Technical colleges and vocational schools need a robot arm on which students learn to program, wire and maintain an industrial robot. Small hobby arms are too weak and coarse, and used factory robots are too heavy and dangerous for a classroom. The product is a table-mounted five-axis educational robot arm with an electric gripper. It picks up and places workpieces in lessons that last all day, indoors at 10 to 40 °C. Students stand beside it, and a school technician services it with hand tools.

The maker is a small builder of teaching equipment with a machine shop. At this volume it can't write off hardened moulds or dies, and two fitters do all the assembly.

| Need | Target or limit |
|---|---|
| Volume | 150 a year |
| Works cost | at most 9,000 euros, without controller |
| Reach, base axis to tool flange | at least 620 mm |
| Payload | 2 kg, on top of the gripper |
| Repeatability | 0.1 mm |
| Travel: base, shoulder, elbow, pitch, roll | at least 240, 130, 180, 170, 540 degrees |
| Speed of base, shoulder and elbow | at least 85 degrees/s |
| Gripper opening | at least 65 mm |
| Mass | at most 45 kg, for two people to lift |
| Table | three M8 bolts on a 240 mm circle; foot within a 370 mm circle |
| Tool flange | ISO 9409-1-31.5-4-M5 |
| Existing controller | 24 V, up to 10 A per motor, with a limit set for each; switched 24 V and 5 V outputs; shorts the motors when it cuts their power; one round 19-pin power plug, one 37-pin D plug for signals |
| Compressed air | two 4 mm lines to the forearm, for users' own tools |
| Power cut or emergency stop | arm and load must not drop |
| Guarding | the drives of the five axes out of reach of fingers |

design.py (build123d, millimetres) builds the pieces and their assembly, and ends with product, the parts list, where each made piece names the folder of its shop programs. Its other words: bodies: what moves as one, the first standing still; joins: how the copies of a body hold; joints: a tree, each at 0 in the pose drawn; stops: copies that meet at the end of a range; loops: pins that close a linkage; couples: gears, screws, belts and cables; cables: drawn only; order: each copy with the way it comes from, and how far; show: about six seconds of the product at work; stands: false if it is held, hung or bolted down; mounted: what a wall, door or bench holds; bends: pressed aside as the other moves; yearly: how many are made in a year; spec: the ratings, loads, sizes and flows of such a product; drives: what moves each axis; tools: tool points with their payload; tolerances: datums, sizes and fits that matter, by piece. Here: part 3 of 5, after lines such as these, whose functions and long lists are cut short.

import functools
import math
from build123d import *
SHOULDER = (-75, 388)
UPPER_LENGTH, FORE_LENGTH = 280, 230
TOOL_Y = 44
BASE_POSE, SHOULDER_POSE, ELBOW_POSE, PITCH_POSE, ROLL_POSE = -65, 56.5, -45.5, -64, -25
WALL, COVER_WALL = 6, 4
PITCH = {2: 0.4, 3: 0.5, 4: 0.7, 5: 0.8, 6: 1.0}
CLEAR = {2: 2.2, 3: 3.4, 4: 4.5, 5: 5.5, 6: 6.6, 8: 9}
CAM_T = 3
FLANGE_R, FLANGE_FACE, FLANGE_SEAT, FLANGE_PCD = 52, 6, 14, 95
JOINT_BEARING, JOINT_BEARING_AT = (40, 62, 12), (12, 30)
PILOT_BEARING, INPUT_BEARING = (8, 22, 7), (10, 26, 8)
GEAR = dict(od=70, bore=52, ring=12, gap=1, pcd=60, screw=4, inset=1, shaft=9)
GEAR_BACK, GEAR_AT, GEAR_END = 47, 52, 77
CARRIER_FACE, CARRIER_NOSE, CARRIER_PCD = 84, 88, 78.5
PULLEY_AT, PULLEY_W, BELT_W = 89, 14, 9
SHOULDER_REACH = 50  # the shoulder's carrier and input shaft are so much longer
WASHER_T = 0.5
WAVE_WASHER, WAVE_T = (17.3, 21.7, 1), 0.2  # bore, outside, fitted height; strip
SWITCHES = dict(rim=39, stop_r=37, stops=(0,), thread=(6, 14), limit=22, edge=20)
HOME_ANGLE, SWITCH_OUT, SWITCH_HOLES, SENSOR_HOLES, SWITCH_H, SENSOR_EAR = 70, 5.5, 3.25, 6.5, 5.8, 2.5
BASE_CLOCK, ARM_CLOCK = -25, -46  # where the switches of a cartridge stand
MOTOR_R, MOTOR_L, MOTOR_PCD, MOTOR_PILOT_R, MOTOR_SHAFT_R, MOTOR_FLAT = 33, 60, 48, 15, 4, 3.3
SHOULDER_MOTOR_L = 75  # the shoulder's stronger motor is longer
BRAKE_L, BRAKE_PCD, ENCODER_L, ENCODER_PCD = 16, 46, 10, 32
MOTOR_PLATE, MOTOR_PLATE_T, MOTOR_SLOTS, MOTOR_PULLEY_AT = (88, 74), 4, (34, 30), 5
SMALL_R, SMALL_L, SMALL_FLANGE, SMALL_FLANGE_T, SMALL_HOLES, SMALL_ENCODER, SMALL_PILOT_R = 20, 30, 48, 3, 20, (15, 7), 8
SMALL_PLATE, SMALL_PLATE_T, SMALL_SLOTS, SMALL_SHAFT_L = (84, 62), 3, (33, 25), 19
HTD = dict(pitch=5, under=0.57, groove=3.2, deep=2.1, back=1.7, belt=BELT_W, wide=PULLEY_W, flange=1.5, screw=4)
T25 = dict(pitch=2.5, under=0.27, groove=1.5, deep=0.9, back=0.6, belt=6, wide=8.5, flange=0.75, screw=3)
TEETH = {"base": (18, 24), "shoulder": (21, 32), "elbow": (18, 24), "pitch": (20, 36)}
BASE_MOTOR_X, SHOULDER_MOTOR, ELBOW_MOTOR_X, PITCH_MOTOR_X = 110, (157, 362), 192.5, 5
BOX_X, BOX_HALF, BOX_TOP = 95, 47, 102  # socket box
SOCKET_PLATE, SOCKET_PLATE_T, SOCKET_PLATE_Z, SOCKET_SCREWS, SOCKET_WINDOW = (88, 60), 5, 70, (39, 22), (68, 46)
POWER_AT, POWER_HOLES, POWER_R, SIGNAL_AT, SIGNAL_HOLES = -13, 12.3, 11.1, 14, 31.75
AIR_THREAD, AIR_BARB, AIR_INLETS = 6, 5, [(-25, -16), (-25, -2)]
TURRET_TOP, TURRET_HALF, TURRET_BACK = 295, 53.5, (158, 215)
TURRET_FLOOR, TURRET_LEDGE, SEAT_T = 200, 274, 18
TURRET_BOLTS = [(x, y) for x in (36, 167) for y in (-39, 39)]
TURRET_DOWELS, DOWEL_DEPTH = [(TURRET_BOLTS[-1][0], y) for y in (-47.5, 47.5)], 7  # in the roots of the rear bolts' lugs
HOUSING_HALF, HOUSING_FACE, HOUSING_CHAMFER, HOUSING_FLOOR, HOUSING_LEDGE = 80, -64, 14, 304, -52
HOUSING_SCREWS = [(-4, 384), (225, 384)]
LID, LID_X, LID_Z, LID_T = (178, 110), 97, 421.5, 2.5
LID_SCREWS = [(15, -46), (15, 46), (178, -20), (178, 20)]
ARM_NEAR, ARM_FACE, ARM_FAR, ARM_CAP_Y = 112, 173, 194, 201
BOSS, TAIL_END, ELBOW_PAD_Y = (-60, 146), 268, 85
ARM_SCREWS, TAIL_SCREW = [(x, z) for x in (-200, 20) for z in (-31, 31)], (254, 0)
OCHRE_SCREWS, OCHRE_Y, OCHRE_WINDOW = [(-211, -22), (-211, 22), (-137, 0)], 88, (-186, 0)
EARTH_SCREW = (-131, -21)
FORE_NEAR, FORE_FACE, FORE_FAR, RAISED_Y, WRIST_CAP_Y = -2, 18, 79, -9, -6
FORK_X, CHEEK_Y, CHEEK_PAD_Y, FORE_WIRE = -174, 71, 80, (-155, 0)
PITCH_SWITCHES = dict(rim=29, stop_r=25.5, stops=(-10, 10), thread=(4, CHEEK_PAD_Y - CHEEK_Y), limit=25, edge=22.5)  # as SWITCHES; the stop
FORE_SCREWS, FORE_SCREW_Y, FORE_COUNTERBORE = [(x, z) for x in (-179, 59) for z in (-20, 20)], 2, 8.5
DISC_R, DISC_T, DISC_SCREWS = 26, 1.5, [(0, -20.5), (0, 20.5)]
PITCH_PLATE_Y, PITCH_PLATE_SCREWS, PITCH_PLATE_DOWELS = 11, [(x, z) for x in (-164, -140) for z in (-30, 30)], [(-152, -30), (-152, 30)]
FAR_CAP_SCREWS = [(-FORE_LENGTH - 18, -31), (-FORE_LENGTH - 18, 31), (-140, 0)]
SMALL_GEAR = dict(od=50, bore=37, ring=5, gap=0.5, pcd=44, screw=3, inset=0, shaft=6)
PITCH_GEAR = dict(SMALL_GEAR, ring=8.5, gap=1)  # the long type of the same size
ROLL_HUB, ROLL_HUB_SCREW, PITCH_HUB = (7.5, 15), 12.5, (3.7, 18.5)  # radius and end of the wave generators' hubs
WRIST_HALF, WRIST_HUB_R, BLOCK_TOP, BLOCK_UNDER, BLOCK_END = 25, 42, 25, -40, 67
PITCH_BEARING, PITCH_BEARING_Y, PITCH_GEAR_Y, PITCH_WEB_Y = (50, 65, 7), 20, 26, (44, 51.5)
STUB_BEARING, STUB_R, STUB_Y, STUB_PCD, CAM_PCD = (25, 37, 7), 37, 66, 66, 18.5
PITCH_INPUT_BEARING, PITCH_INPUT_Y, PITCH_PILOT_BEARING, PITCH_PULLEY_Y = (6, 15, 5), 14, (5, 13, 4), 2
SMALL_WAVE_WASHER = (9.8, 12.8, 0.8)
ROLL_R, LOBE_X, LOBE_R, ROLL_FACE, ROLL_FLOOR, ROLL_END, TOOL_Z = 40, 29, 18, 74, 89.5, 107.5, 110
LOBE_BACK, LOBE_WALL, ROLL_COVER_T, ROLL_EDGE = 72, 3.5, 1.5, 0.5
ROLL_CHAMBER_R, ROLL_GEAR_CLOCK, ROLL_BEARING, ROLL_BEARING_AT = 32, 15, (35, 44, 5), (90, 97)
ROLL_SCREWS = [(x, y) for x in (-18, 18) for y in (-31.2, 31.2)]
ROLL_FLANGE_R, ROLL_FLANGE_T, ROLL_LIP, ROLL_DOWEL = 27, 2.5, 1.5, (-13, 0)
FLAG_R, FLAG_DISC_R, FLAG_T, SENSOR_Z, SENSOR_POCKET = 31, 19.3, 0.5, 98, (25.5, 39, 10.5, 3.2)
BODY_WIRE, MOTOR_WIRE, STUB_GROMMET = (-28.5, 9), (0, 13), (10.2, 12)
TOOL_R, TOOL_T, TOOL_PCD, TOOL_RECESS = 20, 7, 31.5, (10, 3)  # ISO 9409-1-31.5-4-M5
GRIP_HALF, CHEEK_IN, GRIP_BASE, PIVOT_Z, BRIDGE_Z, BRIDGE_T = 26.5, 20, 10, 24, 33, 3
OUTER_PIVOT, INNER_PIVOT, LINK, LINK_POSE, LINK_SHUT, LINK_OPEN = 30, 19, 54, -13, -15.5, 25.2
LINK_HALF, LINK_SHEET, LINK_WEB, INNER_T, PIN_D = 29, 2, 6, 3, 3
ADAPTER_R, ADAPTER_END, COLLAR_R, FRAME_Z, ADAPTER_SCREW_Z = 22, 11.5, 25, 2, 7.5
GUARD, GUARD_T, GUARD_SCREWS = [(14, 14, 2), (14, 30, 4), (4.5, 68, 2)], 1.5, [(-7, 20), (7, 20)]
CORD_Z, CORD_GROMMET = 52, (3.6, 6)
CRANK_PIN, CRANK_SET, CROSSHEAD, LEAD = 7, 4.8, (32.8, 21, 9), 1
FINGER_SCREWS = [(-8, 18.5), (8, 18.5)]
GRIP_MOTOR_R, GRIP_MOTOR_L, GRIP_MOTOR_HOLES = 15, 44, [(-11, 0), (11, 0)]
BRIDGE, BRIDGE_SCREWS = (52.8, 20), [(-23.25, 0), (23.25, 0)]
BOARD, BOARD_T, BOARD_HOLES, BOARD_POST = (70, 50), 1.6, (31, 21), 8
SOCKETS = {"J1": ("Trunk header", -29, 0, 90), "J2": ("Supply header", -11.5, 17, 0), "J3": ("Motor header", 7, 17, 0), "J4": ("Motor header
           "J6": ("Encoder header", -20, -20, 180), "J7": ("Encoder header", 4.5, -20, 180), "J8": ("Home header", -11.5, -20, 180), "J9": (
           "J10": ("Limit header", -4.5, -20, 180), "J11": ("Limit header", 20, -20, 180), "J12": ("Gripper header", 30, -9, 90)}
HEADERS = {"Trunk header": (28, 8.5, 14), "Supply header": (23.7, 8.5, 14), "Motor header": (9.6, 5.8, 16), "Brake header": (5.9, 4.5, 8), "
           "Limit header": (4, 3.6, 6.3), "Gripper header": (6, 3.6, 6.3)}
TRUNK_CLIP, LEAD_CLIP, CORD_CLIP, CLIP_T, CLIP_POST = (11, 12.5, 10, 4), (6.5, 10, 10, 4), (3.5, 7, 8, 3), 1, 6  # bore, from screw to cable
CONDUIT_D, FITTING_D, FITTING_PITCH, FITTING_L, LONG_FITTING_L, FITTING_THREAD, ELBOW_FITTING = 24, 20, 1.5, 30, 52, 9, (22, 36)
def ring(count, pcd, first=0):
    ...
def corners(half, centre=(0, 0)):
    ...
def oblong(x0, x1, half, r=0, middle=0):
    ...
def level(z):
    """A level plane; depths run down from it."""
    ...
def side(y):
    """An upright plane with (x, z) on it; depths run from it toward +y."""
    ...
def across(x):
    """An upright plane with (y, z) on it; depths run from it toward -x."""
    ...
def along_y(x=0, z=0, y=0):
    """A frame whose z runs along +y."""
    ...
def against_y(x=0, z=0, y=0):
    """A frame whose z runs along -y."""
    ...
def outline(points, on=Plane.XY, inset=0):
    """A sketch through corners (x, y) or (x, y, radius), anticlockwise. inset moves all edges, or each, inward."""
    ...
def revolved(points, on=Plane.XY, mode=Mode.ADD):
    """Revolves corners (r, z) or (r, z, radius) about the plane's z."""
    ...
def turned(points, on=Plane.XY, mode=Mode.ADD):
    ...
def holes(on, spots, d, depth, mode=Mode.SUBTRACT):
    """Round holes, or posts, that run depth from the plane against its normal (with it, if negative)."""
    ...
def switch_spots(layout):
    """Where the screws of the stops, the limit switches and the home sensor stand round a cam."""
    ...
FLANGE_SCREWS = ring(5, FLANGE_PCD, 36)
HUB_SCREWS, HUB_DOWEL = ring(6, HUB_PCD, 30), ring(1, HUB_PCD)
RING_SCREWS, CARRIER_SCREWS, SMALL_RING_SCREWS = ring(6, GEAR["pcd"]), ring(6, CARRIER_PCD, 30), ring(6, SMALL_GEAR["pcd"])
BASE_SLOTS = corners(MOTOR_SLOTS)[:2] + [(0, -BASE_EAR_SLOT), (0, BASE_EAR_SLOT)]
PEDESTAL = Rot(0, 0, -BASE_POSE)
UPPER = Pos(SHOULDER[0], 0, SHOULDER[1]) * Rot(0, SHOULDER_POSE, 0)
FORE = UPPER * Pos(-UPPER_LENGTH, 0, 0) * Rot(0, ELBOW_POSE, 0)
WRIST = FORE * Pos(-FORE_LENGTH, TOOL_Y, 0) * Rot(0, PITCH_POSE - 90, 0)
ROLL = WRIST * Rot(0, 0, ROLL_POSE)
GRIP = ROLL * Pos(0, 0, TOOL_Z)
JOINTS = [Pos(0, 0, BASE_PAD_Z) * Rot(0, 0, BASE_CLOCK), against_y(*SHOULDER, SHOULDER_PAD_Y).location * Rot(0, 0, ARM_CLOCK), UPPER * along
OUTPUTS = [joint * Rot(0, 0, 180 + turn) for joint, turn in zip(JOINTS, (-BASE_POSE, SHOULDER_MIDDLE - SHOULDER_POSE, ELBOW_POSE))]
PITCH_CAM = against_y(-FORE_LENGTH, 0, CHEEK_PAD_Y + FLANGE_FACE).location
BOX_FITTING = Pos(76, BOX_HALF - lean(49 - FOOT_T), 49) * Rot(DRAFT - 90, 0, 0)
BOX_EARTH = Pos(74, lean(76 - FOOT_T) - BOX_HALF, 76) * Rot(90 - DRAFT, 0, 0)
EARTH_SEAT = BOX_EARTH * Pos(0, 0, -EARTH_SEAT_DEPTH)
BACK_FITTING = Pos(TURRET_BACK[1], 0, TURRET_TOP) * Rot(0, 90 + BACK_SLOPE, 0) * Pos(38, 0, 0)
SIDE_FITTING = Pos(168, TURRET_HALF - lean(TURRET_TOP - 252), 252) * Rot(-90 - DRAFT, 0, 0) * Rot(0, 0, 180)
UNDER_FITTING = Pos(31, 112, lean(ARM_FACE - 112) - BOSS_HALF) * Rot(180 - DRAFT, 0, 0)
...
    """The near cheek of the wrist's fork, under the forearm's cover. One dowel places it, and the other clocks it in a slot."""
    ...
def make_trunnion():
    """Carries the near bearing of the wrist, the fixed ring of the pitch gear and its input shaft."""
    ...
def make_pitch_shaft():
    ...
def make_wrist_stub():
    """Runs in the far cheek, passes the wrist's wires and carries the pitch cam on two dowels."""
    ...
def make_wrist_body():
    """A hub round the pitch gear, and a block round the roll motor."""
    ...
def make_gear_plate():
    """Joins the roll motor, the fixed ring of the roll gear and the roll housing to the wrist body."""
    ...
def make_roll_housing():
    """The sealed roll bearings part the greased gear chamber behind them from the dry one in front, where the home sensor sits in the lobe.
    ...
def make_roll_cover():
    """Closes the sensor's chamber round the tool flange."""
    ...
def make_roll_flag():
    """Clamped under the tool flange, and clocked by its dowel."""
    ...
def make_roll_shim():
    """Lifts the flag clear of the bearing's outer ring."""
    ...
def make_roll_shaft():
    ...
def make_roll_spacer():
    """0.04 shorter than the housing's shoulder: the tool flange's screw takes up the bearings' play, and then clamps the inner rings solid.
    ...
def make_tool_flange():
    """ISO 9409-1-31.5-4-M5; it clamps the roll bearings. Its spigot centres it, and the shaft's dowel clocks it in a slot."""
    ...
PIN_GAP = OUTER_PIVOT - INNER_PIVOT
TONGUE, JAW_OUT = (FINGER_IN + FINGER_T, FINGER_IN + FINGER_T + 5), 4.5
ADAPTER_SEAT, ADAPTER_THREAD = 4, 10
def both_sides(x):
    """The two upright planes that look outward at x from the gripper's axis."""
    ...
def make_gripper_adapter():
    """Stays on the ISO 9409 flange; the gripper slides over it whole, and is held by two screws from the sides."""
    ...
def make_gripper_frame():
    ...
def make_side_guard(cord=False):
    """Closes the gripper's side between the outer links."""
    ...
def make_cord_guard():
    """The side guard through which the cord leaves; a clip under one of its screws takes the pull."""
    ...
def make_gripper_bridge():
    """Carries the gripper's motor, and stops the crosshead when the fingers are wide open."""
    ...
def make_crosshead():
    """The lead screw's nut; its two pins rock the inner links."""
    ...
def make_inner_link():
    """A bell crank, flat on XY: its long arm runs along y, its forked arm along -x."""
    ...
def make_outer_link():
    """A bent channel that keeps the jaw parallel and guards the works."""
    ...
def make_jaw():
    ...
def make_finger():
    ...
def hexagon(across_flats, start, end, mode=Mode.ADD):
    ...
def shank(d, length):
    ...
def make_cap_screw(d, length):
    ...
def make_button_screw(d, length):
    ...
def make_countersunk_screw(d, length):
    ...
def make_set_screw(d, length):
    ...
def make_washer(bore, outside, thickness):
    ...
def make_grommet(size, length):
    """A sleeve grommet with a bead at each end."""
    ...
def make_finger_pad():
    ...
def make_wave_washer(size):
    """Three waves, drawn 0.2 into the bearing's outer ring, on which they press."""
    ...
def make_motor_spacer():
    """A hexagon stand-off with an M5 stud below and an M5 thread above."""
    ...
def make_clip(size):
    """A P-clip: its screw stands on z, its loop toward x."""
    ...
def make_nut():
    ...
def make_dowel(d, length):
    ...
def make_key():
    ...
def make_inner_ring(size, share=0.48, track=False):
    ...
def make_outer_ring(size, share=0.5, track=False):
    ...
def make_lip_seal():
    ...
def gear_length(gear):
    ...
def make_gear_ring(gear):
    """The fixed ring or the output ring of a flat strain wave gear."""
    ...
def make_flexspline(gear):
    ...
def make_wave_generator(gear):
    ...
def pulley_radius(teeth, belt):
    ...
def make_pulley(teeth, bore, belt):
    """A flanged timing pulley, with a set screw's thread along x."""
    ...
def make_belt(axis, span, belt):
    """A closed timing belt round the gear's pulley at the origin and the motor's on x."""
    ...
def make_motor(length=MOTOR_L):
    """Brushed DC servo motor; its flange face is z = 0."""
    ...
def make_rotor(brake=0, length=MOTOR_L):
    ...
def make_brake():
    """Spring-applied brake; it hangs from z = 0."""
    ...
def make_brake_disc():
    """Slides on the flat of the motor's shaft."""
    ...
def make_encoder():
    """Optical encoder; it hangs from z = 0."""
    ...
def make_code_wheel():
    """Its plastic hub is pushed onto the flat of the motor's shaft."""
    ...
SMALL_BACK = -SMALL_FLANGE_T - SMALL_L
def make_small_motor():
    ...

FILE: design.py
def make_small_rotor():
    with BuildPart() as part:
        turned([(0, SMALL_BACK + 1), (3, SMALL_BACK + 1), (3, -27.9), (12, -27.9), (12, -6.1), (3, -6.1), (3, SMALL_SHAFT_L, 0.3), (0, SMALL_SHAFT_L)])
        flat(SMALL_FLAT, 4, SMALL_SHAFT_L)
    return part.part


def make_small_encoder():
    with BuildPart() as part:
        turned([(0, SMALL_BACK - SMALL_ENCODER[1]), (SMALL_ENCODER[0], SMALL_BACK - SMALL_ENCODER[1], 1), (SMALL_ENCODER[0], SMALL_BACK), (0, SMALL_BACK)])
    return part.part

def make_gripper_motor():
    """A spindle drive: thrust bearings in its nose, then a planetary gear, the motor and the encoder."""
    with BuildPart() as part:
        turned([(3.05, 0), (GRIP_MOTOR_R, 0, 0.3), (GRIP_MOTOR_R, GRIP_MOTOR_L - 6), (GRIP_MOTOR_R - 1, GRIP_MOTOR_L - 6), (GRIP_MOTOR_R - 1, GRIP_MOTOR_L, 1), (0, GRIP_MOTOR_L), (0, 8), (7.05, 8), (7.05, 4), (3.05, 4)])
        holes(level(0), GRIP_MOTOR_HOLES, 3, -5)
    return part.part


def make_lead_screw():
    """The drive's M6 spindle; its collar runs between the thrust bearings."""
    with BuildPart() as part:
        turned([*shank(6, 23), (3, 4.05), (7, 4.05), (7, 7.95), (0, 7.95)])
    return part.part


def make_limit_switch():
    """It hangs from z = 0, with its lever toward -x."""
    with BuildPart() as part:
        extrude(outline(oblong(-3.25, 3.25, 6.4, 0.5)), -SWITCH_H)
        holes(level(0), [(0, -SWITCH_HOLES), (0, SWITCH_HOLES)], CLEAR[2], SWITCH_H)
        add(make_switch_lever(), mode=Mode.SUBTRACT)
    return part.part


def make_switch_lever():
    """A hinge lever with a rounded tip. The cam presses it 0.8 in at the end of the range, where it trips, and 1.5 from there to the stop."""
    with BuildPart() as part:
        with BuildSketch(level(-1.1)):
            with BuildLine():
                outside, inside = (ThreePointArc((-5.35, r - 1.7), (-5.35 - r, -1.7), (-5.35, -r - 1.7)) for r in (1.7, 1.55))
                Polyline(outside @ 0, (-3.6, 5.7), (1, 5.7), (1, 5.55), (-3.49, 5.55), (-5.2, 0), inside @ 0)
                Line(outside @ 1, inside @ 1)
            make_face()
        extrude(amount=-3.6)
    return part.part


def make_home_sensor():
    """A slotted optical switch; it hangs from z = 0, with its fork toward -x."""
    with BuildPart() as part:
        extrude(outline(oblong(-2.5, 2.5, 9, 1)), -SENSOR_EAR)
        extrude(outline(oblong(-8, 2.5, 3)), -9)
        extrude(outline(oblong(-8, -2.5, 3), level(-2.5)), -4, mode=Mode.SUBTRACT)
        holes(level(0), [(0, -SENSOR_HOLES), (0, SENSOR_HOLES)], CLEAR[2], SENSOR_EAR)
    return part.part


def make_stop():
    with BuildPart() as part:
        turned([*shank(4, 5), (2, 0), (3.5, 0), (3.5, 7, 0.5), (0, 7)])
        hexagon(2.5, 4.5, 7, Mode.SUBTRACT)
    return part.part


def make_fitting(length=FITTING_L):
    """Conduit fitting with an M20 x 1.5 thread."""
    with BuildPart() as part:
        turned([(0, -FITTING_THREAD), (FITTING_D / 2, -FITTING_THREAD, 1), (FITTING_D / 2, 0), (13, 0), (13, length - 22), (14, length - 21), (14, length - 3), (13.2, length), (0, length)])
        hexagon(26.5, 0, 5)
        holes(level(length), [(0, 0)], 15, length + FITTING_THREAD)
        holes(level(length), [(0, 0)], CONDUIT_D + 0.5, 14)
    return part.part


def make_elbow_fitting():
    """Swivelling conduit elbow with an M20 x 1.5 thread; its mouth looks along x."""
    rise, reach = ELBOW_FITTING
    with BuildPart() as part:
        turned([(0, -FITTING_THREAD), (FITTING_D / 2, -FITTING_THREAD, 1), (FITTING_D / 2, 0), (12, 0), (12, rise), (0, rise)])
        hexagon(26.5, 0, 5)
        revolved([(0, -14), (14, -14, 12), (14, reach, 1), (0, reach)], Plane((0, 0, rise), (0, 1, 0), (1, 0, 0)))
        holes(level(rise + 6), [(0, 0)], 15, rise + 6 + FITTING_THREAD)
        holes(across(reach), [(0, rise)], 16, reach)
        holes(across(reach), [(0, rise)], CONDUIT_D + 0.5, 14)
    return part.part


def make_air_fitting():
    """Bulkhead fitting for 4 x 2.5 tube: push-in outside, a barb inside."""
    end = -AIR_THREAD - AIR_BARB
    with BuildPart() as part:
        turned([(0, end), (1.2, end), (1.6, end + 2), (1.3, end + 2), (1.3, -AIR_THREAD), (2.5, -AIR_THREAD, 0.5), (2.5, 0), (4.5, 0), (4.5, 7), (3.2, 7), (3.2, 8.5), (5, 8.5), (5, 10, 0.4), (0, 10)])
        hexagon(11, 0, 5)
        holes(level(10), [(0, 0)], 1.8, 10 - end)
        holes(level(10), [(0, 0)], 4.1, 9)
    return part.part


def make_gripper_socket():
    with BuildPart() as part:
        turned([*shank(8, 9), (4, 0), (4, 4), (5, 4), (5, GRIP_PLUG_L - 6), (3, GRIP_PLUG_L), (0, GRIP_PLUG_L)])
        hexagon(11, 0, 2.5)
    return part.part


def make_power_socket():
    with BuildPart() as part:
        plate((31, 31), 2.5, 3)
        turned([(0, -12), (POWER_R, -12, 0.5), (POWER_R, 0), (12.7, 0), (12.7, 14, 0.5), (11, 14), (11, 6), (0, 6)])
        holes(level(6), [(0, 0), *ring(6, 8), *ring(12, 16)], 1.6, -6, Mode.ADD)
        holes(level(2.5), corners((POWER_HOLES, POWER_HOLES)), CLEAR[3], 2.5)
    return part.part


def make_signal_socket():
    shell = [(-26.5, -4, 2), (26.5, -4, 2), (28, 4, 2), (-28, 4, 2)]
    with BuildPart() as part:
        plate((69.4, 12.6), 1, 1)
        extrude(signal_shell(), -8)
        extrude(outline(shell), 7)
        extrude(outline(shell, level(2), 0.6), 5, mode=Mode.SUBTRACT)
        holes(level(1), [(-SIGNAL_HOLES, 0), (SIGNAL_HOLES, 0)], 3.2, 1)
    return part.part


def make_jack_post():
    """Holds the D socket, and takes its plug's screw."""
    with BuildPart() as part:
        turned([*shank(3, 6), (1.5, 0), (0, 0)])
        hexagon(4.75, 0, 5)
        holes(level(5), [(0, 0)], 2.8, 4)
    return part.part


def make_board_socket(size):
    """A keyed header with its plug."""
    length, wide, high = size
    with BuildPart() as part:
        plate((length, wide), 0.65 * high, 0)
        plate((length - 1, wide - 1), high, 0)
        extrude(outline(oblong(-1, 1, 0.5, middle=wide / 2 - 0.5)), 0.85 * high)
    return part.part


# ---- Where the drives, boards and gripper parts stand
def seated(frame, spots, z=0, flipped=False):
    """Places on a frame's level z; a flipped screw points along the frame's +z."""
    return [frame * Pos(x, y, z) * Rot(180 * flipped, 0, 0) for x, y in spots]


def from_near(link, spots, y):
    """Places of screws that are driven from the near side of a link."""
    return seated(link * side(y).location, spots)


def from_far(link, spots, y):
    return seated(link * side(y).location, spots, flipped=True)


def set_screw_place(pulley, belt, flat_at, length):
    return pulley * Pos(flat_at + length, 0, belt["wide"] / 2) * Rot(0, 90, 0)


HOME = Location()
REACHES = (0, SHOULDER_REACH, 0)
GEAR_PULLEYS = [joint * Pos(0, 0, PULLEY_AT + reach) for joint, reach in zip(JOINTS, REACHES)]
MOTORS = [Pos(BASE_MOTOR_X, 0, TURRET_LEDGE), against_y(*SHOULDER_MOTOR, HOUSING_LEDGE).location, UPPER * against_y(ELBOW_MOTOR_X, 0, ELBOW_PAD_Y + PULLEY_AT + PULLEY_W + MOTOR_PULLEY_AT).location]
MOTOR_PULLEYS = [motor * Pos(0, 0, MOTOR_PULLEY_AT) for motor in MOTORS]
BRAKES = [MOTORS[1] * Pos(0, 0, -SHOULDER_MOTOR_L), MOTORS[2] * Pos(0, 0, -MOTOR_L)]
ENCODERS = [MOTORS[0] * Pos(0, 0, -MOTOR_L)] + [brake * Pos(0, 0, -BRAKE_L) for brake in BRAKES]
SHOULDER_SPAN = Vector(*SHOULDER_MOTOR) - Vector(*SHOULDER)
BELTS = [GEAR_PULLEYS[0] * Rot(0, 0, -BASE_CLOCK), GEAR_PULLEYS[1] * Rot(0, 0, math.degrees(math.atan2(SHOULDER_SPAN.Y, SHOULDER_SPAN.X)) - ARM_CLOCK), GEAR_PULLEYS[2] * Rot(0, 0, -ARM_CLOCK)]
BELT_AT = Pos(0, 0, (PULLEY_W - BELT_W) / 2)
PITCH_FIXED, PITCH_MOVING = FORE * along_y(-FORE_LENGTH).location, WRIST * along_y(y=-TOOL_Y).location
PITCH_MOTOR, ROLL_MOTOR = FORE * against_y(PITCH_MOTOR_X, 0, FORE_FACE).location, WRIST * Pos(0, 0, BLOCK_END + SMALL_FLANGE_T)
PITCH_PULLEYS = [FORE * along_y(x, 0, PITCH_PULLEY_Y).location for x in (PITCH_MOTOR_X, -FORE_LENGTH)]
SMALL_FIXED = [PITCH_FIXED * Pos(0, 0, PITCH_GEAR_Y), WRIST * Pos(0, 0, ROLL_FACE) * Rot(0, 0, ROLL_GEAR_CLOCK)]
SMALL_MOVING = [PITCH_MOVING * Pos(0, 0, PITCH_GEAR_Y), ROLL * Pos(0, 0, ROLL_FACE)]
ROLL_GENERATOR = WRIST * Pos(0, 0, ROLL_FACE)
PLATE_SCREWS = seated(MOTORS[0], BASE_SLOTS, MOTOR_PLATE_T) + seated(MOTORS[1], corners(MOTOR_SLOTS), MOTOR_PLATE_T) + seated(MOTORS[2], corners(MOTOR_SLOTS), 0, True)
SWITCH_FACES = [(joint * Pos(0, 0, FLANGE_FACE), SWITCHES) for joint in JOINTS] + [(FORE * PITCH_CAM * Pos(0, 0, FLANGE_FACE), PITCH_SWITCHES)]
LIMIT_SWITCHES = [face * Rot(0, 0, way * layout["limit"]) * Pos(layout["rim"] + SWITCH_OUT, 0, 0) for face, layout in SWITCH_FACES for way in (-1, 1)]
SWITCH_PLACES = [switch if k % 2 else switch * Pos(0, 0, -SWITCH_H) * Rot(180, 0, 0) for k, switch in enumerate(LIMIT_SWITCHES)]  # each hinge looks toward the cam that comes
HOME_SENSORS = [face * Rot(0, 0, HOME_ANGLE) * Pos(layout["rim"] + 3.5, 0, 0) for face, layout in SWITCH_FACES] + [WRIST * Pos(FLAG_R + 3.5, 0, SENSOR_Z) * Rot(180, 0, 0)]
BOARDS = [HOUSING_BOARD, UPPER * ARM_BOARD, FORE * FORE_BOARD]
TRUNK_CLIPS = [HOUSING_CLIPS[0], UPPER * ARM_CLIPS[0], UPPER * ARM_CLIPS[1], FORE * FORE_CLIPS[0]]
LEAD_CLIPS = [UPPER * ARM_CLIPS[2], UPPER * ARM_CLIPS[3], FORE * FORE_CLIPS[1]]
PANEL_BACK = PEDESTAL * across(BOX_X).location * Pos(0, SOCKET_PLATE_Z)
PANEL_FRONT = PANEL_BACK * Pos(0, 0, SOCKET_PLATE_T)
DISC = FORE * side(RAISED_Y).location


def sockets(name):
    return [reference for reference, socket in SOCKETS.items() if socket[0] == name]


def socket_place(board, reference):
    _, x, y, turn = SOCKETS[reference]
    return board * Pos(x, y, BOARD_T) * Rot(0, 0, turn)


def socket_places(name):
    return [socket_place(board, reference) for board in BOARDS for reference in sockets(name)]


def crosshead_z(angle):
    return PIVOT_Z + (INNER_PIVOT - CRANK_PIN) * math.tan(math.radians(angle - CRANK_SET))


SIDES = [GRIP, GRIP * Rot(0, 0, 180)]
OUTER_LINKS = [s * Pos(0, OUTER_PIVOT, PIVOT_Z) * Rot(-LINK_POSE, 0, 0) for s in SIDES]
INNER_LINKS = [s * Pos(0, INNER_PIVOT, PIVOT_Z) * Rot(-LINK_POSE, 0, 0) for s in SIDES]
JAWS = [link * Pos(0, 0, LINK) * Rot(LINK_POSE, 0, 0) for link in OUTER_LINKS]
NUT = GRIP * Pos(0, 0, crosshead_z(LINK_POSE))
GRIP_MOTOR = GRIP * Pos(0, 0, BRIDGE_Z + BRIDGE_T)
GUARDS = [GRIP * face.location for face in both_sides(GRIP_HALF)]
GUARD_PLACES = [p for guard in GUARDS for p in seated(guard, GUARD_SCREWS, GUARD_T)]  # the last holds the cord's clip
CORD_HOLD = GUARD_PLACES[3] * Rot(0, 0, 180)
INNER_X = (0.3 - CHEEK_IN, CHEEK_IN - 0.3 - INNER_T)
LINK_PIN, PIVOT_PIN, CRANK_PIN_L = 10, 50, 38
BOX_WALL = 11.2
FAST_BEARINGS = {("Pilot", 608): PILOT_BEARING, ("Input", 6000): INPUT_BEARING, ("Pitch input", 696): PITCH_INPUT_BEARING, ("Pitch pilot", 695): PITCH_PILOT_BEARING}

if __name__ == "__main__":
    cap, button, sunk, dowel = make_cap_screw, make_button_screw, make_countersunk_screw, make_dowel
    joint_housing, output_shaft, joint_spacer, preload_nut, lip_seal, key = make_joint_housing(), make_output_shaft(), make_joint_spacer(), make_preload_nut(), make_lip_seal(), make_key()
    input_carrier, input_shaft, wear_washer, small_washer = make_input_carrier(), make_input_shaft(), make_wear_washer(), make_small_wear_washer()
    gear_ring, flexspline, wave_generator = make_gear_ring(GEAR), make_flexspline(GEAR), make_wave_generator(GEAR)
    small_ring, pitch_ring, hub_plate, wave_washer = make_gear_ring(SMALL_GEAR), make_gear_ring(PITCH_GEAR), make_hub_plate(), make_wave_washer(WAVE_WASHER)
    joint_inner, joint_outer, roll_inner, roll_outer = make_inner_ring(JOINT_BEARING), make_outer_ring(JOINT_BEARING), make_inner_ring(ROLL_BEARING), make_outer_ring(ROLL_BEARING)
    inner = {size: make_inner_ring(size, 0.32, True) for size in FAST_BEARINGS.values()}
    outer = {size: make_outer_ring(size, 0.35, True) for size in inner}
    motor, brake, brake_disc, encoder, code_wheel = make_motor(), make_brake(), make_brake_disc(), make_encoder(), make_code_wheel()
    small_motor, small_rotor, small_encoder, motor_plate, motor_spacer = make_small_motor(), make_small_rotor(), make_small_encoder(), make_motor_plate(), make_motor_spacer()
    motor_pulley, gear_pulley = make_pulley(TEETH["base"][0], 2 * MOTOR_SHAFT_R, HTD), make_pulley(TEETH["base"][1], INPUT_BEARING[0], HTD)
    set_screw, small_set_screw, washer, thin_washer = make_set_screw(4, 6), make_set_screw(3, 4), make_washer(5.3, 10, 1), make_washer(4.3, 9, 0.8)
    limit_switch, home_sensor, stop, board, fitting, elbow_fitting, air_fitting = make_limit_switch(), make_home_sensor(), make_stop(), make_junction_board(), make_fitting(), make_elbow_fitting(), make_air_fitting()
    switch_lever, finger_pad, jack_post, nut, ring_washer = make_switch_lever(), make_finger_pad(), make_jack_post(), make_nut(), make_washer(3.2, 7, 0.5)
    socket, trunk_clip, lead_clip = {name: make_board_socket(size) for name, size in HEADERS.items()}, make_clip(TRUNK_CLIP), make_clip(LEAD_CLIP)
    inner_link, outer_link, jaw, finger = make_inner_link(), make_outer_link(), make_jaw(), make_finger()
    along_x = lambda x: across(x).location

    assembly = Compound(children=[
        PEDESTAL * make_pedestal(),  # Pedestal-1
        HOME * make_turret(),  # Turret-1
        HOME * make_shoulder_housing(),  # Shoulder housing-1
        HOME * make_shoulder_cover(),  # Shoulder cover-1
        UPPER * make_upper_arm(),  # Upper arm-1
        UPPER * make_arm_cover(),  # Arm cover-1
        UPPER * make_ochre_cover(),  # Ochre cover-1
        FORE * make_forearm(),  # Forearm-1
        FORE * make_forearm_cover(),  # Forearm cover-1
        FORE * make_wrist_cap(),  # Wrist cap-1
        DISC * make_elbow_disc(),  # Elbow disc-1
        Pos(LID_X, 0, LID_Z) * make_lid(),  # Lid-1
        *[p * cap(6, 20) for p in seated(HOME, TURRET_BOLTS, HOUSING_FLOOR)],  # Turret bolt
        *[p * dowel(4, 12) for p in seated(HOME, TURRET_DOWELS, TURRET_TOP - 6)],  # Turret dowel
        *[p * cap(5, 20) for p in from_near(HOME, HOUSING_SCREWS, HOUSING_FACE - 9)],  # Shoulder cover screw
        *[p * button(4, 8) for p in seated(HOME, LID_SCREWS, LID_Z + LID_T)],  # Lid screw
        *[p * cap(5, 20) for p in from_far(UPPER, ARM_SCREWS, ARM_FACE + 9)],  # Arm cover screw
        *[p * cap(5, 30) for p in from_near(UPPER, [TAIL_SCREW], ARM_FACE - 20)],  # Tail screw
        *[p * cap(5, 20) for p in from_near(UPPER, OCHRE_SCREWS, OCHRE_Y + 10)],  # Ochre cover screw
        *[p * button(5, 12) for p in from_near(UPPER, [EARTH_SCREW], ARM_NEAR)],  # Earth screw
        PEDESTAL * EARTH_SEAT * button(5, 20),  # Base earth screw-1
        *[p * nut for p in from_far(UPPER, [EARTH_SCREW], ARM_NEAR + WALL) + seated(PEDESTAL * BOX_EARTH, [(0, 0)], -BOX_WALL, True)],  # Earth nut
        *[p * cap(4, 16) for p in from_near(FORE, FORE_SCREWS[:2], FORE_SCREW_Y)],  # Front cover screw
        *[p * cap(4, 25) for p in from_near(FORE, FORE_SCREWS[2:], FORE_SCREW_Y)],  # Rear cover screw
        *[p * button(3, 6) for p in seated(DISC, DISC_SCREWS, DISC_T)],  # Disc screw
        *[p * cap(3, 12) for p in from_far(FORE, FAR_CAP_SCREWS, CHEEK_PAD_Y + 6)],  # Wrist cap screw

        *[j * joint_housing for j in JOINTS[:2]],  # Joint housing
        JOINTS[2] * make_elbow_housing(),  # Elbow housing-1
        *[o * output_shaft for o in OUTPUTS],  # Output shaft
        *[o * Pos(0, 0, z) * joint_inner for o in OUTPUTS for z in JOINT_BEARING_AT],  # Joint bearing inner
        *[j * Pos(0, 0, z) * joint_outer for j in JOINTS for z in JOINT_BEARING_AT],  # Joint bearing outer
        *[o * joint_spacer for o in OUTPUTS],  # Joint spacer
        *[o * preload_nut for o in OUTPUTS],  # Preload nut
        *[j * Pos(0, 0, FLANGE_FACE + 0.5) * lip_seal for j in JOINTS],  # Lip seal
        *[o * Pos(0, 0, GEAR_AT) * gear_ring for o in OUTPUTS],  # Dynamic spline
        *[j * Pos(0, 0, GEAR_END - GEAR["ring"]) * gear_ring for j in JOINTS],  # Circular spline
        *[o * Pos(0, 0, GEAR_AT) * flexspline for o in OUTPUTS],  # Flexspline
        *[j * Pos(0, 0, GEAR_AT) * wave_generator for j in JOINTS],  # Wave generator
        *[j * Pos(0, 0, z) * wear_washer for j in JOINTS for z in (PILOT_END, GEAR_END - GEAR["inset"] - WASHER_T)],  # Wear washer
        *[p * cap(4, 16) for o in OUTPUTS for p in seated(o, RING_SCREWS, GEAR_BACK, True)],  # Output ring screw
        *[p * cap(4, 16) for j in JOINTS for p in seated(j, RING_SCREWS, CARRIER_FACE)],  # Fixed ring screw
        *[j * input_carrier for j in JOINTS[::2]],  # Input carrier
        JOINTS[1] * make_long_input_carrier(),  # Long input carrier-1
        *[p * cap(4, 12) for j in JOINTS for p in seated(j, CARRIER_SCREWS, CARRIER_FACE)],  # Carrier screw
        *[j * input_shaft for j in JOINTS[::2]],  # Input shaft
        JOINTS[1] * make_long_input_shaft(),  # Long input shaft-1
        *[j * key for j in JOINTS],  # Key
        *[j * Pos(0, 0, PILOT_AT) * inner[PILOT_BEARING] for j in JOINTS],  # Pilot bearing inner
        *[j * Pos(0, 0, PILOT_AT) * outer[PILOT_BEARING] for j in JOINTS],  # Pilot bearing outer
        *[j * Pos(0, 0, PILOT_FLOOR) * wave_washer for j in JOINTS],  # Wave washer
        *[p * Pos(0, 0, GEAR_END - PULLEY_AT) * inner[INPUT_BEARING] for p in GEAR_PULLEYS],  # Input bearing inner
        *[p * Pos(0, 0, GEAR_END - PULLEY_AT) * outer[INPUT_BEARING] for p in GEAR_PULLEYS],  # Input bearing outer
        *[p * cap(5, 20) for j in JOINTS for p in seated(j, FLANGE_SCREWS, FLANGE_FACE, True)],  # Flange screw
        *[o * Pos(0, 0, NOSE_END) * hub_plate for o in OUTPUTS],  # Hub plate
        *[p * cap(6, 35) for o in OUTPUTS for p in seated(o, HUB_SCREWS, NOSE_END, True)],  # Hub screw
        *[p * dowel(4, 16) for o in OUTPUTS for p in seated(o, HUB_DOWEL, -6)],  # Hub dowel

        OUTPUTS[0] * make_base_cam(),  # Base cam-1
        OUTPUTS[1] * make_shoulder_cam(),  # Shoulder cam-1
        OUTPUTS[2] * make_elbow_cam(),  # Elbow cam-1
        FORE * PITCH_CAM * Rot(0, 0, 180 - PITCH_POSE) * make_pitch_cam(),  # Pitch cam-1
        *[p * limit_switch for p in SWITCH_PLACES],  # Limit switch
        *[p * switch_lever for p in SWITCH_PLACES],  # Switch lever
        *[p * cap(2, 10) for face, layout in SWITCH_FACES for p in seated(face, switch_spots(layout)[1], -SWITCH_H, True)],  # Switch screw
        *[p * home_sensor for p in HOME_SENSORS],  # Home sensor
        *[p * cap(2, 6) for s in HOME_SENSORS for p in seated(s, [(0, -SENSOR_HOLES), (0, SENSOR_HOLES)], -SENSOR_EAR, True)],  # Sensor screw
        *[p * cap(6, 12) for face, layout in SWITCH_FACES[:3] for p in seated(face, switch_spots(layout)[0], 0, True)],  # Stop screw
        *[p * stop for face, layout in SWITCH_FACES[3:] for p in seated(face, switch_spots(layout)[0], 0, True)],  # Hard stop

        *[m * motor for m in MOTORS[::2]],  # Motor
        MOTORS[1] * make_motor(SHOULDER_MOTOR_L),  # Shoulder motor-1
        MOTORS[0] * make_rotor(),  # Motor rotor-1
        MOTORS[1] * make_rotor(BRAKE_L, SHOULDER_MOTOR_L),  # Shoulder motor rotor-1
        MOTORS[2] * make_rotor(BRAKE_L),  # Long motor rotor-1
        *[b * brake for b in BRAKES],  # Brake
        *[b * brake_disc for b in BRAKES],  # Brake disc
        *[p * cap(3, 16) for b in BRAKES for p in seated(b, ring(3, BRAKE_PCD, 30), 5 - BRAKE_L, True)],  # Brake screw
        *[e * encoder for e in ENCODERS],  # Encoder
        *[e * code_wheel for e in ENCODERS],  # Code wheel
        *[p * cap(3, 12) for e in ENCODERS for p in seated(e, ring(2, ENCODER_PCD), 3.5 - ENCODER_L, True)],  # Encoder screw
        MOTORS[0] * make_base_motor_plate(),  # Base motor plate-1
        *[m * motor_plate for m in MOTORS[1:]],  # Motor plate
        *[p * cap(4, 10) for m in MOTORS for p in seated(m, ring(4, MOTOR_PCD), MOTOR_PLATE_T)],  # Motor screw
        *[p * washer for p in PLATE_SCREWS],  # Plate washer
        *[p * Pos(0, 0, 1) * cap(5, 16) for p in PLATE_SCREWS],  # Plate screw
        *[p * motor_spacer for p in from_far(UPPER, ELBOW_MOTOR_SCREWS, ARM_FACE)],  # Motor spacer
        *[p * motor_pulley for p in MOTOR_PULLEYS[::2]],  # Motor pulley
        *[p * gear_pulley for p in GEAR_PULLEYS[::2]],  # Gear pulley
        MOTOR_PULLEYS[1] * make_pulley(TEETH["shoulder"][0], 2 * MOTOR_SHAFT_R, HTD),  # Shoulder motor pulley-1
        GEAR_PULLEYS[1] * make_pulley(TEETH["shoulder"][1], INPUT_BEARING[0], HTD),  # Shoulder gear pulley-1
        *[set_screw_place(p, HTD, MOTOR_FLAT, 6) * set_screw for p in MOTOR_PULLEYS],  # Motor set screw
        *[set_screw_place(p, HTD, INPUT_BEARING[0] / 2 - 1, 6) * set_screw for p in GEAR_PULLEYS],  # Gear set screw
        BELTS[0] * BELT_AT * make_belt("base", BASE_MOTOR_X, HTD),  # Base belt-1
        BELTS[1] * BELT_AT * make_belt("shoulder", SHOULDER_SPAN.length, HTD),  # Shoulder belt-1
        BELTS[2] * BELT_AT * make_belt("elbow", UPPER_LENGTH + ELBOW_MOTOR_X, HTD),  # Elbow belt-1

        *[m * small_motor for m in (PITCH_MOTOR, ROLL_MOTOR)],  # Wrist motor
        *[m * small_rotor for m in (PITCH_MOTOR, ROLL_MOTOR)],  # Wrist rotor
        *[m * small_encoder for m in (PITCH_MOTOR, ROLL_MOTOR)],  # Wrist encoder
        PITCH_MOTOR * make_pitch_motor_plate(),  # Pitch motor plate-1
        *[p * cap(3, 6) for p in seated(PITCH_MOTOR, MOTOR_CORNERS, -SMALL_FLANGE_T, True)],  # Pitch motor screw
        *[p * thin_washer for p in seated(PITCH_MOTOR, corners(SMALL_SLOTS), SMALL_PLATE_T)],  # Small plate washer
        *[p * cap(4, 12) for p in seated(PITCH_MOTOR, corners(SMALL_SLOTS), SMALL_PLATE_T + 0.8)],  # Small plate screw
        PITCH_PULLEYS[0] * make_pulley(TEETH["pitch"][0], SMALL_GEAR["shaft"], T25),  # Pitch motor pulley-1
        PITCH_PULLEYS[1] * make_pulley(TEETH["pitch"][1], SMALL_GEAR["shaft"], T25),  # Pitch gear pulley-1
        *[set_screw_place(p, T25, SMALL_FLAT, 4) * small_set_screw for p in PITCH_PULLEYS],  # Pitch set screw
        PITCH_PULLEYS[1] * Pos(0, 0, (T25["wide"] - T25["belt"]) / 2) * make_belt("pitch", FORE_LENGTH + PITCH_MOTOR_X, T25),  # Pitch belt-1
        SMALL_FIXED[0] * pitch_ring,  # Pitch circular spline-1
        SMALL_MOVING[0] * Pos(0, 0, PITCH_GEAR["ring"] + PITCH_GEAR["gap"]) * pitch_ring,  # Pitch dynamic spline-1
        SMALL_MOVING[0] * make_flexspline(PITCH_GEAR),  # Pitch flexspline-1
        SMALL_FIXED[0] * make_wave_generator(PITCH_GEAR),  # Pitch wave generator-1
        SMALL_FIXED[1] * small_ring,  # Wrist circular spline-1
        SMALL_MOVING[1] * Pos(0, 0, SMALL_GEAR["ring"] + SMALL_GEAR["gap"]) * small_ring,  # Wrist dynamic spline-1
        SMALL_MOVING[1] * make_flexspline(SMALL_GEAR),  # Wrist flexspline-1
        ROLL_GENERATOR * make_wave_generator(SMALL_GEAR),  # Wrist wave generator-1
        ROLL_GENERATOR * Pos(SMALL_FLAT + 4, 0, ROLL_HUB_SCREW) * Rot(0, 90, 0) * small_set_screw,  # Roll set screw-1

        *[f * Pos(0, 0, z) * small_washer for f, gear in zip(SMALL_FIXED, (PITCH_GEAR, SMALL_GEAR)) for z in (0, gear_length(gear) - WASHER_T)],  # Small wear washer

        FORE * make_pitch_plate(),  # Pitch plate-1
        *[p * cap(4, 16) for p in from_near(FORE, PITCH_PLATE_SCREWS, PITCH_PLATE_Y)],  # Pitch plate screw
        *[p * dowel(4, 12) for p in from_far(FORE, PITCH_PLATE_DOWELS, FORE_FACE - 6)],  # Pitch plate dowel
        PITCH_FIXED * make_trunnion(),  # Trunnion-1
        *[p * ring_washer for p in seated(PITCH_FIXED, SMALL_RING_SCREWS, PITCH_PLATE_Y, True)],  # Trunnion washer
        *[p * cap(3, 20) for p in seated(PITCH_FIXED, SMALL_RING_SCREWS, PITCH_PLATE_Y - 0.5, True)],  # Trunnion screw
        PITCH_FIXED * make_pitch_shaft(),  # Pitch shaft-1
        PITCH_FIXED * Pos(0, 0, PITCH_BEARING_Y) * make_inner_ring(PITCH_BEARING),  # Pitch bearing inner-1
        PITCH_FIXED * Pos(0, 0, PITCH_BEARING_Y) * make_outer_ring(PITCH_BEARING),  # Pitch bearing outer-1
        PITCH_FIXED * Pos(0, 0, PITCH_INPUT_Y) * inner[PITCH_INPUT_BEARING],  # Pitch input bearing inner-1
        PITCH_FIXED * Pos(0, 0, PITCH_INPUT_Y) * outer[PITCH_INPUT_BEARING],  # Pitch input bearing outer-1
        PITCH_FIXED * Pos(0, 0, PITCH_PILOT_Y) * inner[PITCH_PILOT_BEARING],  # Pitch pilot bearing inner-1
        PITCH_FIXED * Pos(0, 0, PITCH_PILOT_Y) * outer[PITCH_PILOT_BEARING],  # Pitch pilot bearing outer-1
        PITCH_FIXED * Pos(0, 0, PITCH_PILOT_FLOOR) * Rot(180, 0, 0) * make_wave_washer(SMALL_WAVE_WASHER),  # Small wave washer-1
        PITCH_FIXED * Pos(0, 0, CHEEK_Y) * make_inner_ring(STUB_BEARING, 0.32),  # Stub bearing inner-1
        PITCH_FIXED * Pos(0, 0, CHEEK_Y) * make_outer_ring(STUB_BEARING, 0.35),  # Stub bearing outer-1
        WRIST * make_wrist_body(),  # Wrist body-1
        *[p * cap(3, 12) for p in seated(PITCH_MOVING, SMALL_RING_SCREWS, PITCH_WEB_Y[1])],  # Web screw
        PITCH_MOVING * make_wrist_stub(),  # Wrist stub-1
        PITCH_MOVING * Pos(0, 0, STUB_Y) * make_grommet(STUB_GROMMET, STUB_END + CAM_T - STUB_Y),  # Stub grommet-1
        *[p * sunk(3, 8) for p in seated(PITCH_MOVING, ring(4, STUB_PCD, 45), TOOL_Y + WRIST_HALF)],  # Stub screw
        *[p * cap(3, 8) for p in seated(PITCH_MOVING, ring(2, CAM_PCD), STUB_END + CAM_T)],  # Cam screw
        *[p * dowel(3, 10) for p in seated(PITCH_MOVING, ring(2, CAM_PCD, 90), STUB_END + CAM_T, True)],  # Cam dowel

        WRIST * make_gear_plate(),  # Gear plate-1
        *[p * sunk(3, 8) for p in seated(ROLL_MOTOR, ring(6, SMALL_GEAR["pcd"], ROLL_GEAR_CLOCK), 0, True)],  # Roll ring screw
        *[p * cap(3, 16) for p in seated(WRIST, MOTOR_CORNERS, ROLL_FACE + 1)],  # Gear plate screw
        WRIST * make_roll_housing(),  # Roll housing-1
        *[p * cap(3, 12) for p in seated(WRIST, ROLL_SCREWS, BLOCK_END, True)],  # Roll housing screw
        WRIST * Pos(0, 0, ROLL_END) * make_roll_cover(),  # Roll cover-1
        *[p * button(3, 6) for p in seated(WRIST, ROLL_SCREWS, ROLL_END + ROLL_COVER_T)],  # Roll cover screw
        ROLL * Pos(0, 0, FLAG_FLOOR) * make_roll_shim(),  # Roll shim-1
        ROLL * Pos(0, 0, FLAG_FLOOR + FLAG_T) * make_roll_flag(),  # Roll flag-1
        ROLL * make_roll_shaft(),  # Roll shaft-1
        *[p * button(3, 6) for p in seated(ROLL, SMALL_RING_SCREWS, ROLL_GEAR_END + ROLL_FLANGE_T)],  # Roll shaft screw
        *[ROLL * Pos(0, 0, z) * roll_inner for z in ROLL_BEARING_AT],  # Roll bearing inner
        *[ROLL * Pos(0, 0, z) * roll_outer for z in ROLL_BEARING_AT],  # Roll bearing outer
        ROLL * make_roll_spacer(),  # Roll spacer-1
        ROLL * make_tool_flange(),  # Tool flange-1
        ROLL * Pos(0, 0, TOOL_Z - TOOL_RECESS[1]) * sunk(6, 16),  # Tool flange screw-1
        ROLL * Pos(*ROLL_DOWEL, ROLL_SHAFT_END - 5.5) * dowel(3, 10),  # Roll dowel-1

        GRIP * make_gripper_adapter(),  # Gripper adapter-1
        *[p * cap(5, 10) for p in seated(GRIP, TOOL_SCREWS, ADAPTER_SEAT)],  # Gripper screw
        *[p * dowel(5, 12) for p in seated(GRIP, TOOL_DOWEL, -5)],  # Gripper dowel
        GRIP * make_gripper_frame(),  # Gripper frame-1
        *[guard * Pos(0, ADAPTER_SCREW_Z) * sunk(4, 12) for guard in GUARDS],  # Adapter screw
        GUARDS[0] * make_side_guard(),  # Side guard-1
        GUARDS[1] * make_cord_guard(),  # Cord guard-1
        *[p * button(3, 6) for p in GUARD_PLACES[:3]],  # Guard screw
        GUARDS[1] * Pos(0, CORD_Z) * make_grommet(CORD_GROMMET, GUARD_T),  # Wire grommet-1
        CORD_HOLD * make_clip(CORD_CLIP),  # Cord clip-1
        CORD_HOLD * Pos(0, 0, 2 * CLIP_T) * button(3, 8),  # Cord clip screw-1
        GRIP * Pos(0, 0, BRIDGE_Z) * make_gripper_bridge(),  # Gripper bridge-1
        *[p * cap(3, 8) for p in seated(GRIP_MOTOR, BRIDGE_SCREWS)],  # Bridge screw
        GRIP_MOTOR * make_gripper_motor(),  # Gripper motor-1
        GRIP_MOTOR * make_lead_screw(),  # Lead screw-1
        *[p * sunk(3, 6) for p in seated(GRIP_MOTOR, GRIP_MOTOR_HOLES, -BRIDGE_T, True)],  # Gripper motor screw
        NUT * make_crosshead(),  # Crosshead-1
        *[NUT * Pos(0, y, 0) * along_x(-CRANK_PIN_L / 2) * dowel(PIN_D, CRANK_PIN_L) for y in (CRANK_PIN, -CRANK_PIN)],  # Crank pin
        *[link * along_x(x) * inner_link for link in INNER_LINKS for x in INNER_X],  # Inner link
        *[link * along_x(-PIVOT_PIN / 2) * dowel(PIN_D, PIVOT_PIN) for link in INNER_LINKS],  # Pivot pin
        *[link * outer_link for link in OUTER_LINKS],  # Outer link
        *[link * along_x(x) * dowel(PIN_D, LINK_PIN) for link in OUTER_LINKS for x in (-LINK_HALF - 0.5, LINK_HALF + 0.5 - LINK_PIN)],  # Frame pin
        *[j * jaw for j in JAWS],  # Jaw
        *[j * along_x(x) * dowel(PIN_D, LINK_PIN) for j in JAWS for x in (-LINK_HALF - 0.5, LINK_HALF + 0.5 - LINK_PIN)],  # Outer jaw pin
        *[j * Pos(0, -PIN_GAP, 0) * along_x(x) * dowel(PIN_D, LINK_PIN) for j in JAWS for x in (-GRIP_HALF, GRIP_HALF - LINK_PIN)],  # Inner jaw pin
        *[j * finger for j in JAWS],  # Finger
        *[j * finger_pad for j in JAWS],  # Finger pad
        *[p * cap(3, 12) for j in JAWS for p in from_far(j, FINGER_SCREWS, TONGUE[1])],  # Finger screw

        PANEL_BACK * make_socket_plate(),  # Socket plate-1
        *[p * cap(4, 10) for p in seated(PANEL_FRONT, corners(SOCKET_SCREWS))],  # Socket plate screw
        PANEL_FRONT * Pos(0, POWER_AT) * make_power_socket(),  # Power socket-1
        PANEL_FRONT * Pos(0, SIGNAL_AT) * make_signal_socket(),  # Signal socket-1
        *[p * button(3, 6) for p in seated(PANEL_FRONT, POWER_SCREWS, 2.5)],  # Socket screw
        *[p * jack_post for p in seated(PANEL_FRONT, SIGNAL_SCREWS, 1)],  # Jack post
        *[p * air_fitting for p in seated(PANEL_FRONT, AIR_INLETS) + [FORE * f for f in AIR_FITTINGS]],  # Air fitting
        FORE * GRIP_SOCKET * make_gripper_socket(),  # Gripper socket-1
        *[p * elbow_fitting for p in (PEDESTAL * BOX_FITTING, SIDE_FITTING)],  # Conduit elbow
        BACK_FITTING * make_fitting(LONG_FITTING_L),  # Long conduit fitting-1
        *[p * fitting for p in (UPPER * UNDER_FITTING, UPPER * OVER_FITTING, FORE * FORE_FITTING)],  # Conduit fitting
        *[b * board for b in BOARDS],  # Junction board
        *[p * cap(3, 8) for b in BOARDS for p in seated(b, corners(BOARD_HOLES), BOARD_T)],  # Board screw
        *[p * socket["Trunk header"] for p in socket_places("Trunk header")],  # Trunk header
        *[p * socket["Supply header"] for p in socket_places("Supply header")],  # Supply header
        *[p * socket["Motor header"] for p in socket_places("Motor header")],  # Motor header
        *[p * socket["Brake header"] for p in socket_places("Brake header")],  # Brake header
        *[p * socket["Encoder header"] for p in socket_places("Encoder header")],  # Encoder header
        *[p * socket["Home header"] for p in socket_places("Home header")],  # Home header
        *[p * socket["Limit header"] for p in socket_places("Limit header")],  # Limit header
        *[p * socket["Gripper header"] for p in socket_places("Gripper header")],  # Gripper header
        *[p * trunk_clip for p in TRUNK_CLIPS],  # Trunk clip
        *[p * lead_clip for p in LEAD_CLIPS],  # Lead clip
        *[p * Pos(0, 0, 2 * CLIP_T) * button(4, 8) for p in TRUNK_CLIPS + LEAD_CLIPS],  # Clip screw
    ])


# ---- The product's lists
def copies(name, count, lot=0):
    """The names of one lot of a piece's copies."""
    return [f"{name}-{lot * count + k + 1}" for k in range(count)]


def nth(k, *names):
    return [f"{name}-{k + 1}" for name in names]


def point(frame, x=0, y=0, z=0):
    return [round(v, 3) for v in (frame * Pos(x, y, z)).position]


def way(frame, x=0, y=0, z=0):
    return [round(v, 6) for v in ((frame * Pos(x, y, z)).position - frame.position).normalized()]


def put(names, frame=None, x=0, y=0, z=0):
    """A step of the order: the copies come in along that vector of the frame."""
    names = [names] if isinstance(names, str) else names
    return {"put": names, "from": way(frame, x, y, z), "travel": math.hypot(x, y, z)} if frame else {"put": names}


def group(name, *steps):
    return {"group": name, "steps": list(steps)}


def made(material, finish, *names):
    return {name: {"folder": name.lower().replace(" ", "_"), "material": material, "finish": finish} for name in names}


def bought(what, *names, **more):
    return {name: {"bought": what, **more} for name in names}


def threads(spots, d, start, end, male=False, pitch=None):
    return [{"male": male, "d": d, "pitch": pitch or PITCH[d], "from": [x, y, start], "to": [x, y, end]} for x, y in spots]


def pulley(name, teeth, belt, bore):
    hole = {"male": False, "d": belt["screw"], "pitch": PITCH[belt["screw"]], "from": [pulley_radius(teeth, belt), 0, belt["wide"] / 2], "to": [bore / 2, 0, belt["wide"] / 2]}
    return bought(f"timing pulley {'HTD 5M' if belt is HTD else 'T2.5'}, {teeth} teeth, bore {bore}", name, material="aluminium 6061-T6", finish="aluminium", threads=[hole])


def bearing(name, k=0):
    return nth(k, name + " inner", name + " outer")


def hinge(name, on, moves, frame, axis=(0, 0, 1), span=None):
    return {"name": name, "type": "hinge", "on": on, "moves": moves, "at": point(frame), "axis": way(frame, *axis), **({"range": span} if span else {})}


def swing(whole, pose):
    return [-whole / 2 - pose, whole / 2 - pose]


BLUE, BLACK = "#93a8dc paint", "#1c1a20 anodised aluminium"
AXES, HOLDERS, DRIVEN = ("base", "shoulder", "elbow"), ("turret", "turret", "upper arm"), ("pedestal", "upper arm", "forearm")
CARRIERS, INPUT_SHAFTS = ("Input carrier-1", "Long input carrier-1", "Input carrier-2"), ("Input shaft-1", "Long input shaft-1", "Input shaft-2")
MOTOR_COPIES = ("Motor-1", "Shoulder motor-1", "Motor-2")
ROTORS, CAMS = ("Motor rotor-1", "Shoulder motor rotor-1", "Long motor rotor-1"), ("Base cam-1", "Shoulder cam-1", "Elbow cam-1")
HOUSINGS = ("Joint housing-1", "Joint housing-2", "Elbow housing-1")
DRIVERS, WHEELS = ("Motor pulley-1", "Shoulder motor pulley-1", "Motor pulley-2"), ("Gear pulley-1", "Shoulder gear pulley-1", "Gear pulley-2")
BELT_NAMES = ("Base belt-1", "Shoulder belt-1", "Elbow belt-1")
MOTOR_PLATES = ("Base motor plate-1", "Motor plate-1", "Motor plate-2")
GEAR_PARTS = ("Dynamic spline", "Circular spline", "Flexspline", "Wave generator")
PITCH_GEAR_PARTS, SMALL_GEAR_PARTS = ([f"{where} {name.lower()}" for name in GEAR_PARTS] for where in ("Pitch", "Wrist"))
GEAR_NAME = "flat strain wave gear set, size 20, 160:1"
PITCH_GEAR_NAME, SMALL_GEAR_NAME = "long flat strain wave gear set, size 14, 100:1, 7.8 N m, peak 13.7", "flat strain wave gear set, size 14, 100:1, 5.9 N m, peak 9.8"
MOTOR_NAME, SMALL_MOTOR_NAME = "brushed DC servo motor 24 V 4.5 A, 0.23 N m, peak 1 N m, 4000 rpm", "brushed DC servo motor 24 V 2 A, 0.09 N m, peak 0.2 N m, 4500 rpm, with 512-line encoder"
SHOULDER_MOTOR_NAME = "brushed DC servo motor 24 V 5.9 A, 0.3 N m, peak 1.3 N m, 4000 rpm"
BRAKE_NAME, ENCODER_NAME = "spring-applied brake 24 V 6 W, 0.5 N m", "optical encoder 5 V, 512 lines with index"
GRIP_MOTOR_NAME = "DC gear motor 24 V 0.4 A, 0.2 N m at 180 rpm, 360 rpm unloaded, with encoder and M6 lead screw in thrust bearings for 600 N"
FITTING_THREADS = threads([(0, 0)], FITTING_D, 0, -FITTING_THREAD, True, FITTING_PITCH)
STEEL = dict(material="bearing steel 100Cr6", finish="steel")
BRASS = dict(material="brass C360", finish="nickel")

pieces = {
    **made("aluminium A356", BLUE, "Pedestal", "Turret", "Shoulder housing", "Shoulder cover", "Upper arm", "Arm cover", "Forearm", "Forearm cover"),
    **made("PA12", "#d9b06a paint", "Ochre cover"),
    **made("PA12", BLUE, "Wrist cap"),
    **made("aluminium 5052-H32", BLUE, "Lid"),
    **made("aluminium 5052-H32", "#55505c paint", "Elbow disc"),
    **made("aluminium 5052-H32", BLACK, "Socket plate", "Outer link", "Roll cover", "Side guard", "Cord guard"),
    **made("aluminium 7075-T6", "aluminium", "Elbow housing"),
    **made("aluminium 6061-T6", BLACK, "Wrist body", "Gear plate", "Roll housing", "Gripper adapter", "Gripper frame", "Jaw", "Finger"),
    **made("aluminium 6061-T6", "aluminium", "Pitch plate", "Wrist stub", "Input carrier"),
    **made("steel C45", "blackened steel", "Joint housing", "Output shaft", "Joint spacer", "Preload nut", "Hub plate", "Long input carrier", "Input shaft", "Long input shaft", "Trunnion", "Pitch shaft", "Roll shaft", "Roll spacer", "Tool flange",
           "Inner link", "Gripper bridge"),
    **made("mild steel S235", "zinc steel", "Base motor plate", "Motor plate", "Pitch motor plate", "Base cam", "Shoulder cam", "Elbow cam", "Pitch cam"),
    **made("stainless steel 304", "stainless steel", "Roll flag", "Roll shim"),
    **made("spring steel", "steel", "Wear washer", "Small wear washer"),
    **made("brass C360", "brass", "Crosshead"),
    **made("FR4", "green plastic", "Junction board"),
    **bought(GEAR_NAME, "Dynamic spline", "Circular spline", grams=155, threads=threads(RING_SCREWS, 4, 0, GEAR["ring"]), **STEEL),
    **bought(GEAR_NAME, "Flexspline", grams=30, **STEEL),
    **bought(GEAR_NAME, "Wave generator", grams=190, **STEEL),
    **bought(SMALL_GEAR_NAME, "Wrist dynamic spline", "Wrist circular spline", grams=32, threads=threads(SMALL_RING_SCREWS, 3, 0, SMALL_GEAR["ring"]), **STEEL),
    **bought(SMALL_GEAR_NAME, "Wrist flexspline", grams=8, **STEEL),
    **bought(SMALL_GEAR_NAME, "Wrist wave generator", grams=46, **STEEL,
             threads=[{"male": False, "d": 3, "pitch": PITCH[3], "from": [ROLL_HUB[0], 0, ROLL_HUB_SCREW], "to": [SMALL_FLAT, 0, ROLL_HUB_SCREW]}]),
    **bought(PITCH_GEAR_NAME, "Pitch dynamic spline", "Pitch circular spline", grams=56, threads=threads(SMALL_RING_SCREWS, 3, 0, PITCH_GEAR["ring"]), **STEEL),
    **bought(PITCH_GEAR_NAME, "Pitch flexspline", grams=14, **STEEL),
    **bought(PITCH_GEAR_NAME, "Pitch wave generator", grams=72, **STEEL),
    **bought(MOTOR_NAME, "Motor", grams=900, material="mild steel S235", finish="black paint", threads=threads(ring(4, MOTOR_PCD), 4, 0, -8) + threads(ring(3, BRAKE_PCD, 30) + ring(2, ENCODER_PCD), 3, -MOTOR_L, 7 - MOTOR_L)),
    **bought(MOTOR_NAME, "Motor rotor", "Long motor rotor", grams=360, material="steel C45", finish="steel"),
    **bought(SHOULDER_MOTOR_NAME, "Shoulder motor", grams=1130, material="mild steel S235", finish="black paint",
             threads=threads(ring(4, MOTOR_PCD), 4, 0, -8) + threads(ring(3, BRAKE_PCD, 30) + ring(2, ENCODER_PCD), 3, -SHOULDER_MOTOR_L, 7 - SHOULDER_MOTOR_L)),
    **bought(SHOULDER_MOTOR_NAME, "Shoulder motor rotor", grams=470, material="steel C45", finish="steel"),
    **bought(BRAKE_NAME, "Brake", grams=210, material="mild steel S235", finish="zinc steel", threads=threads(ring(2, ENCODER_PCD), 3, -BRAKE_L, 7 - BRAKE_L)),
    **bought(BRAKE_NAME, "Brake disc", grams=20, material="mild steel S235", finish="steel"),
    **bought(ENCODER_NAME, "Encoder", grams=20, material="PBT-GF30", finish="black plastic"),
    **bought(ENCODER_NAME, "Code wheel", grams=1, material="PC", finish="black plastic"),
    **bought(SMALL_MOTOR_NAME, "Wrist motor", grams=190, material="mild steel S235", finish="black paint"),
    **bought(SMALL_MOTOR_NAME, "Wrist rotor", grams=80, material="steel C45", finish="steel"),
    **bought(SMALL_MOTOR_NAME, "Wrist encoder", grams=10, material="PBT-GF30", finish="black plastic"),
    **bought(GRIP_MOTOR_NAME, "Gripper motor", grams=130, material="mild steel S235", finish="steel", threads=threads(GRIP_MOTOR_HOLES, 3, 0, 5)),
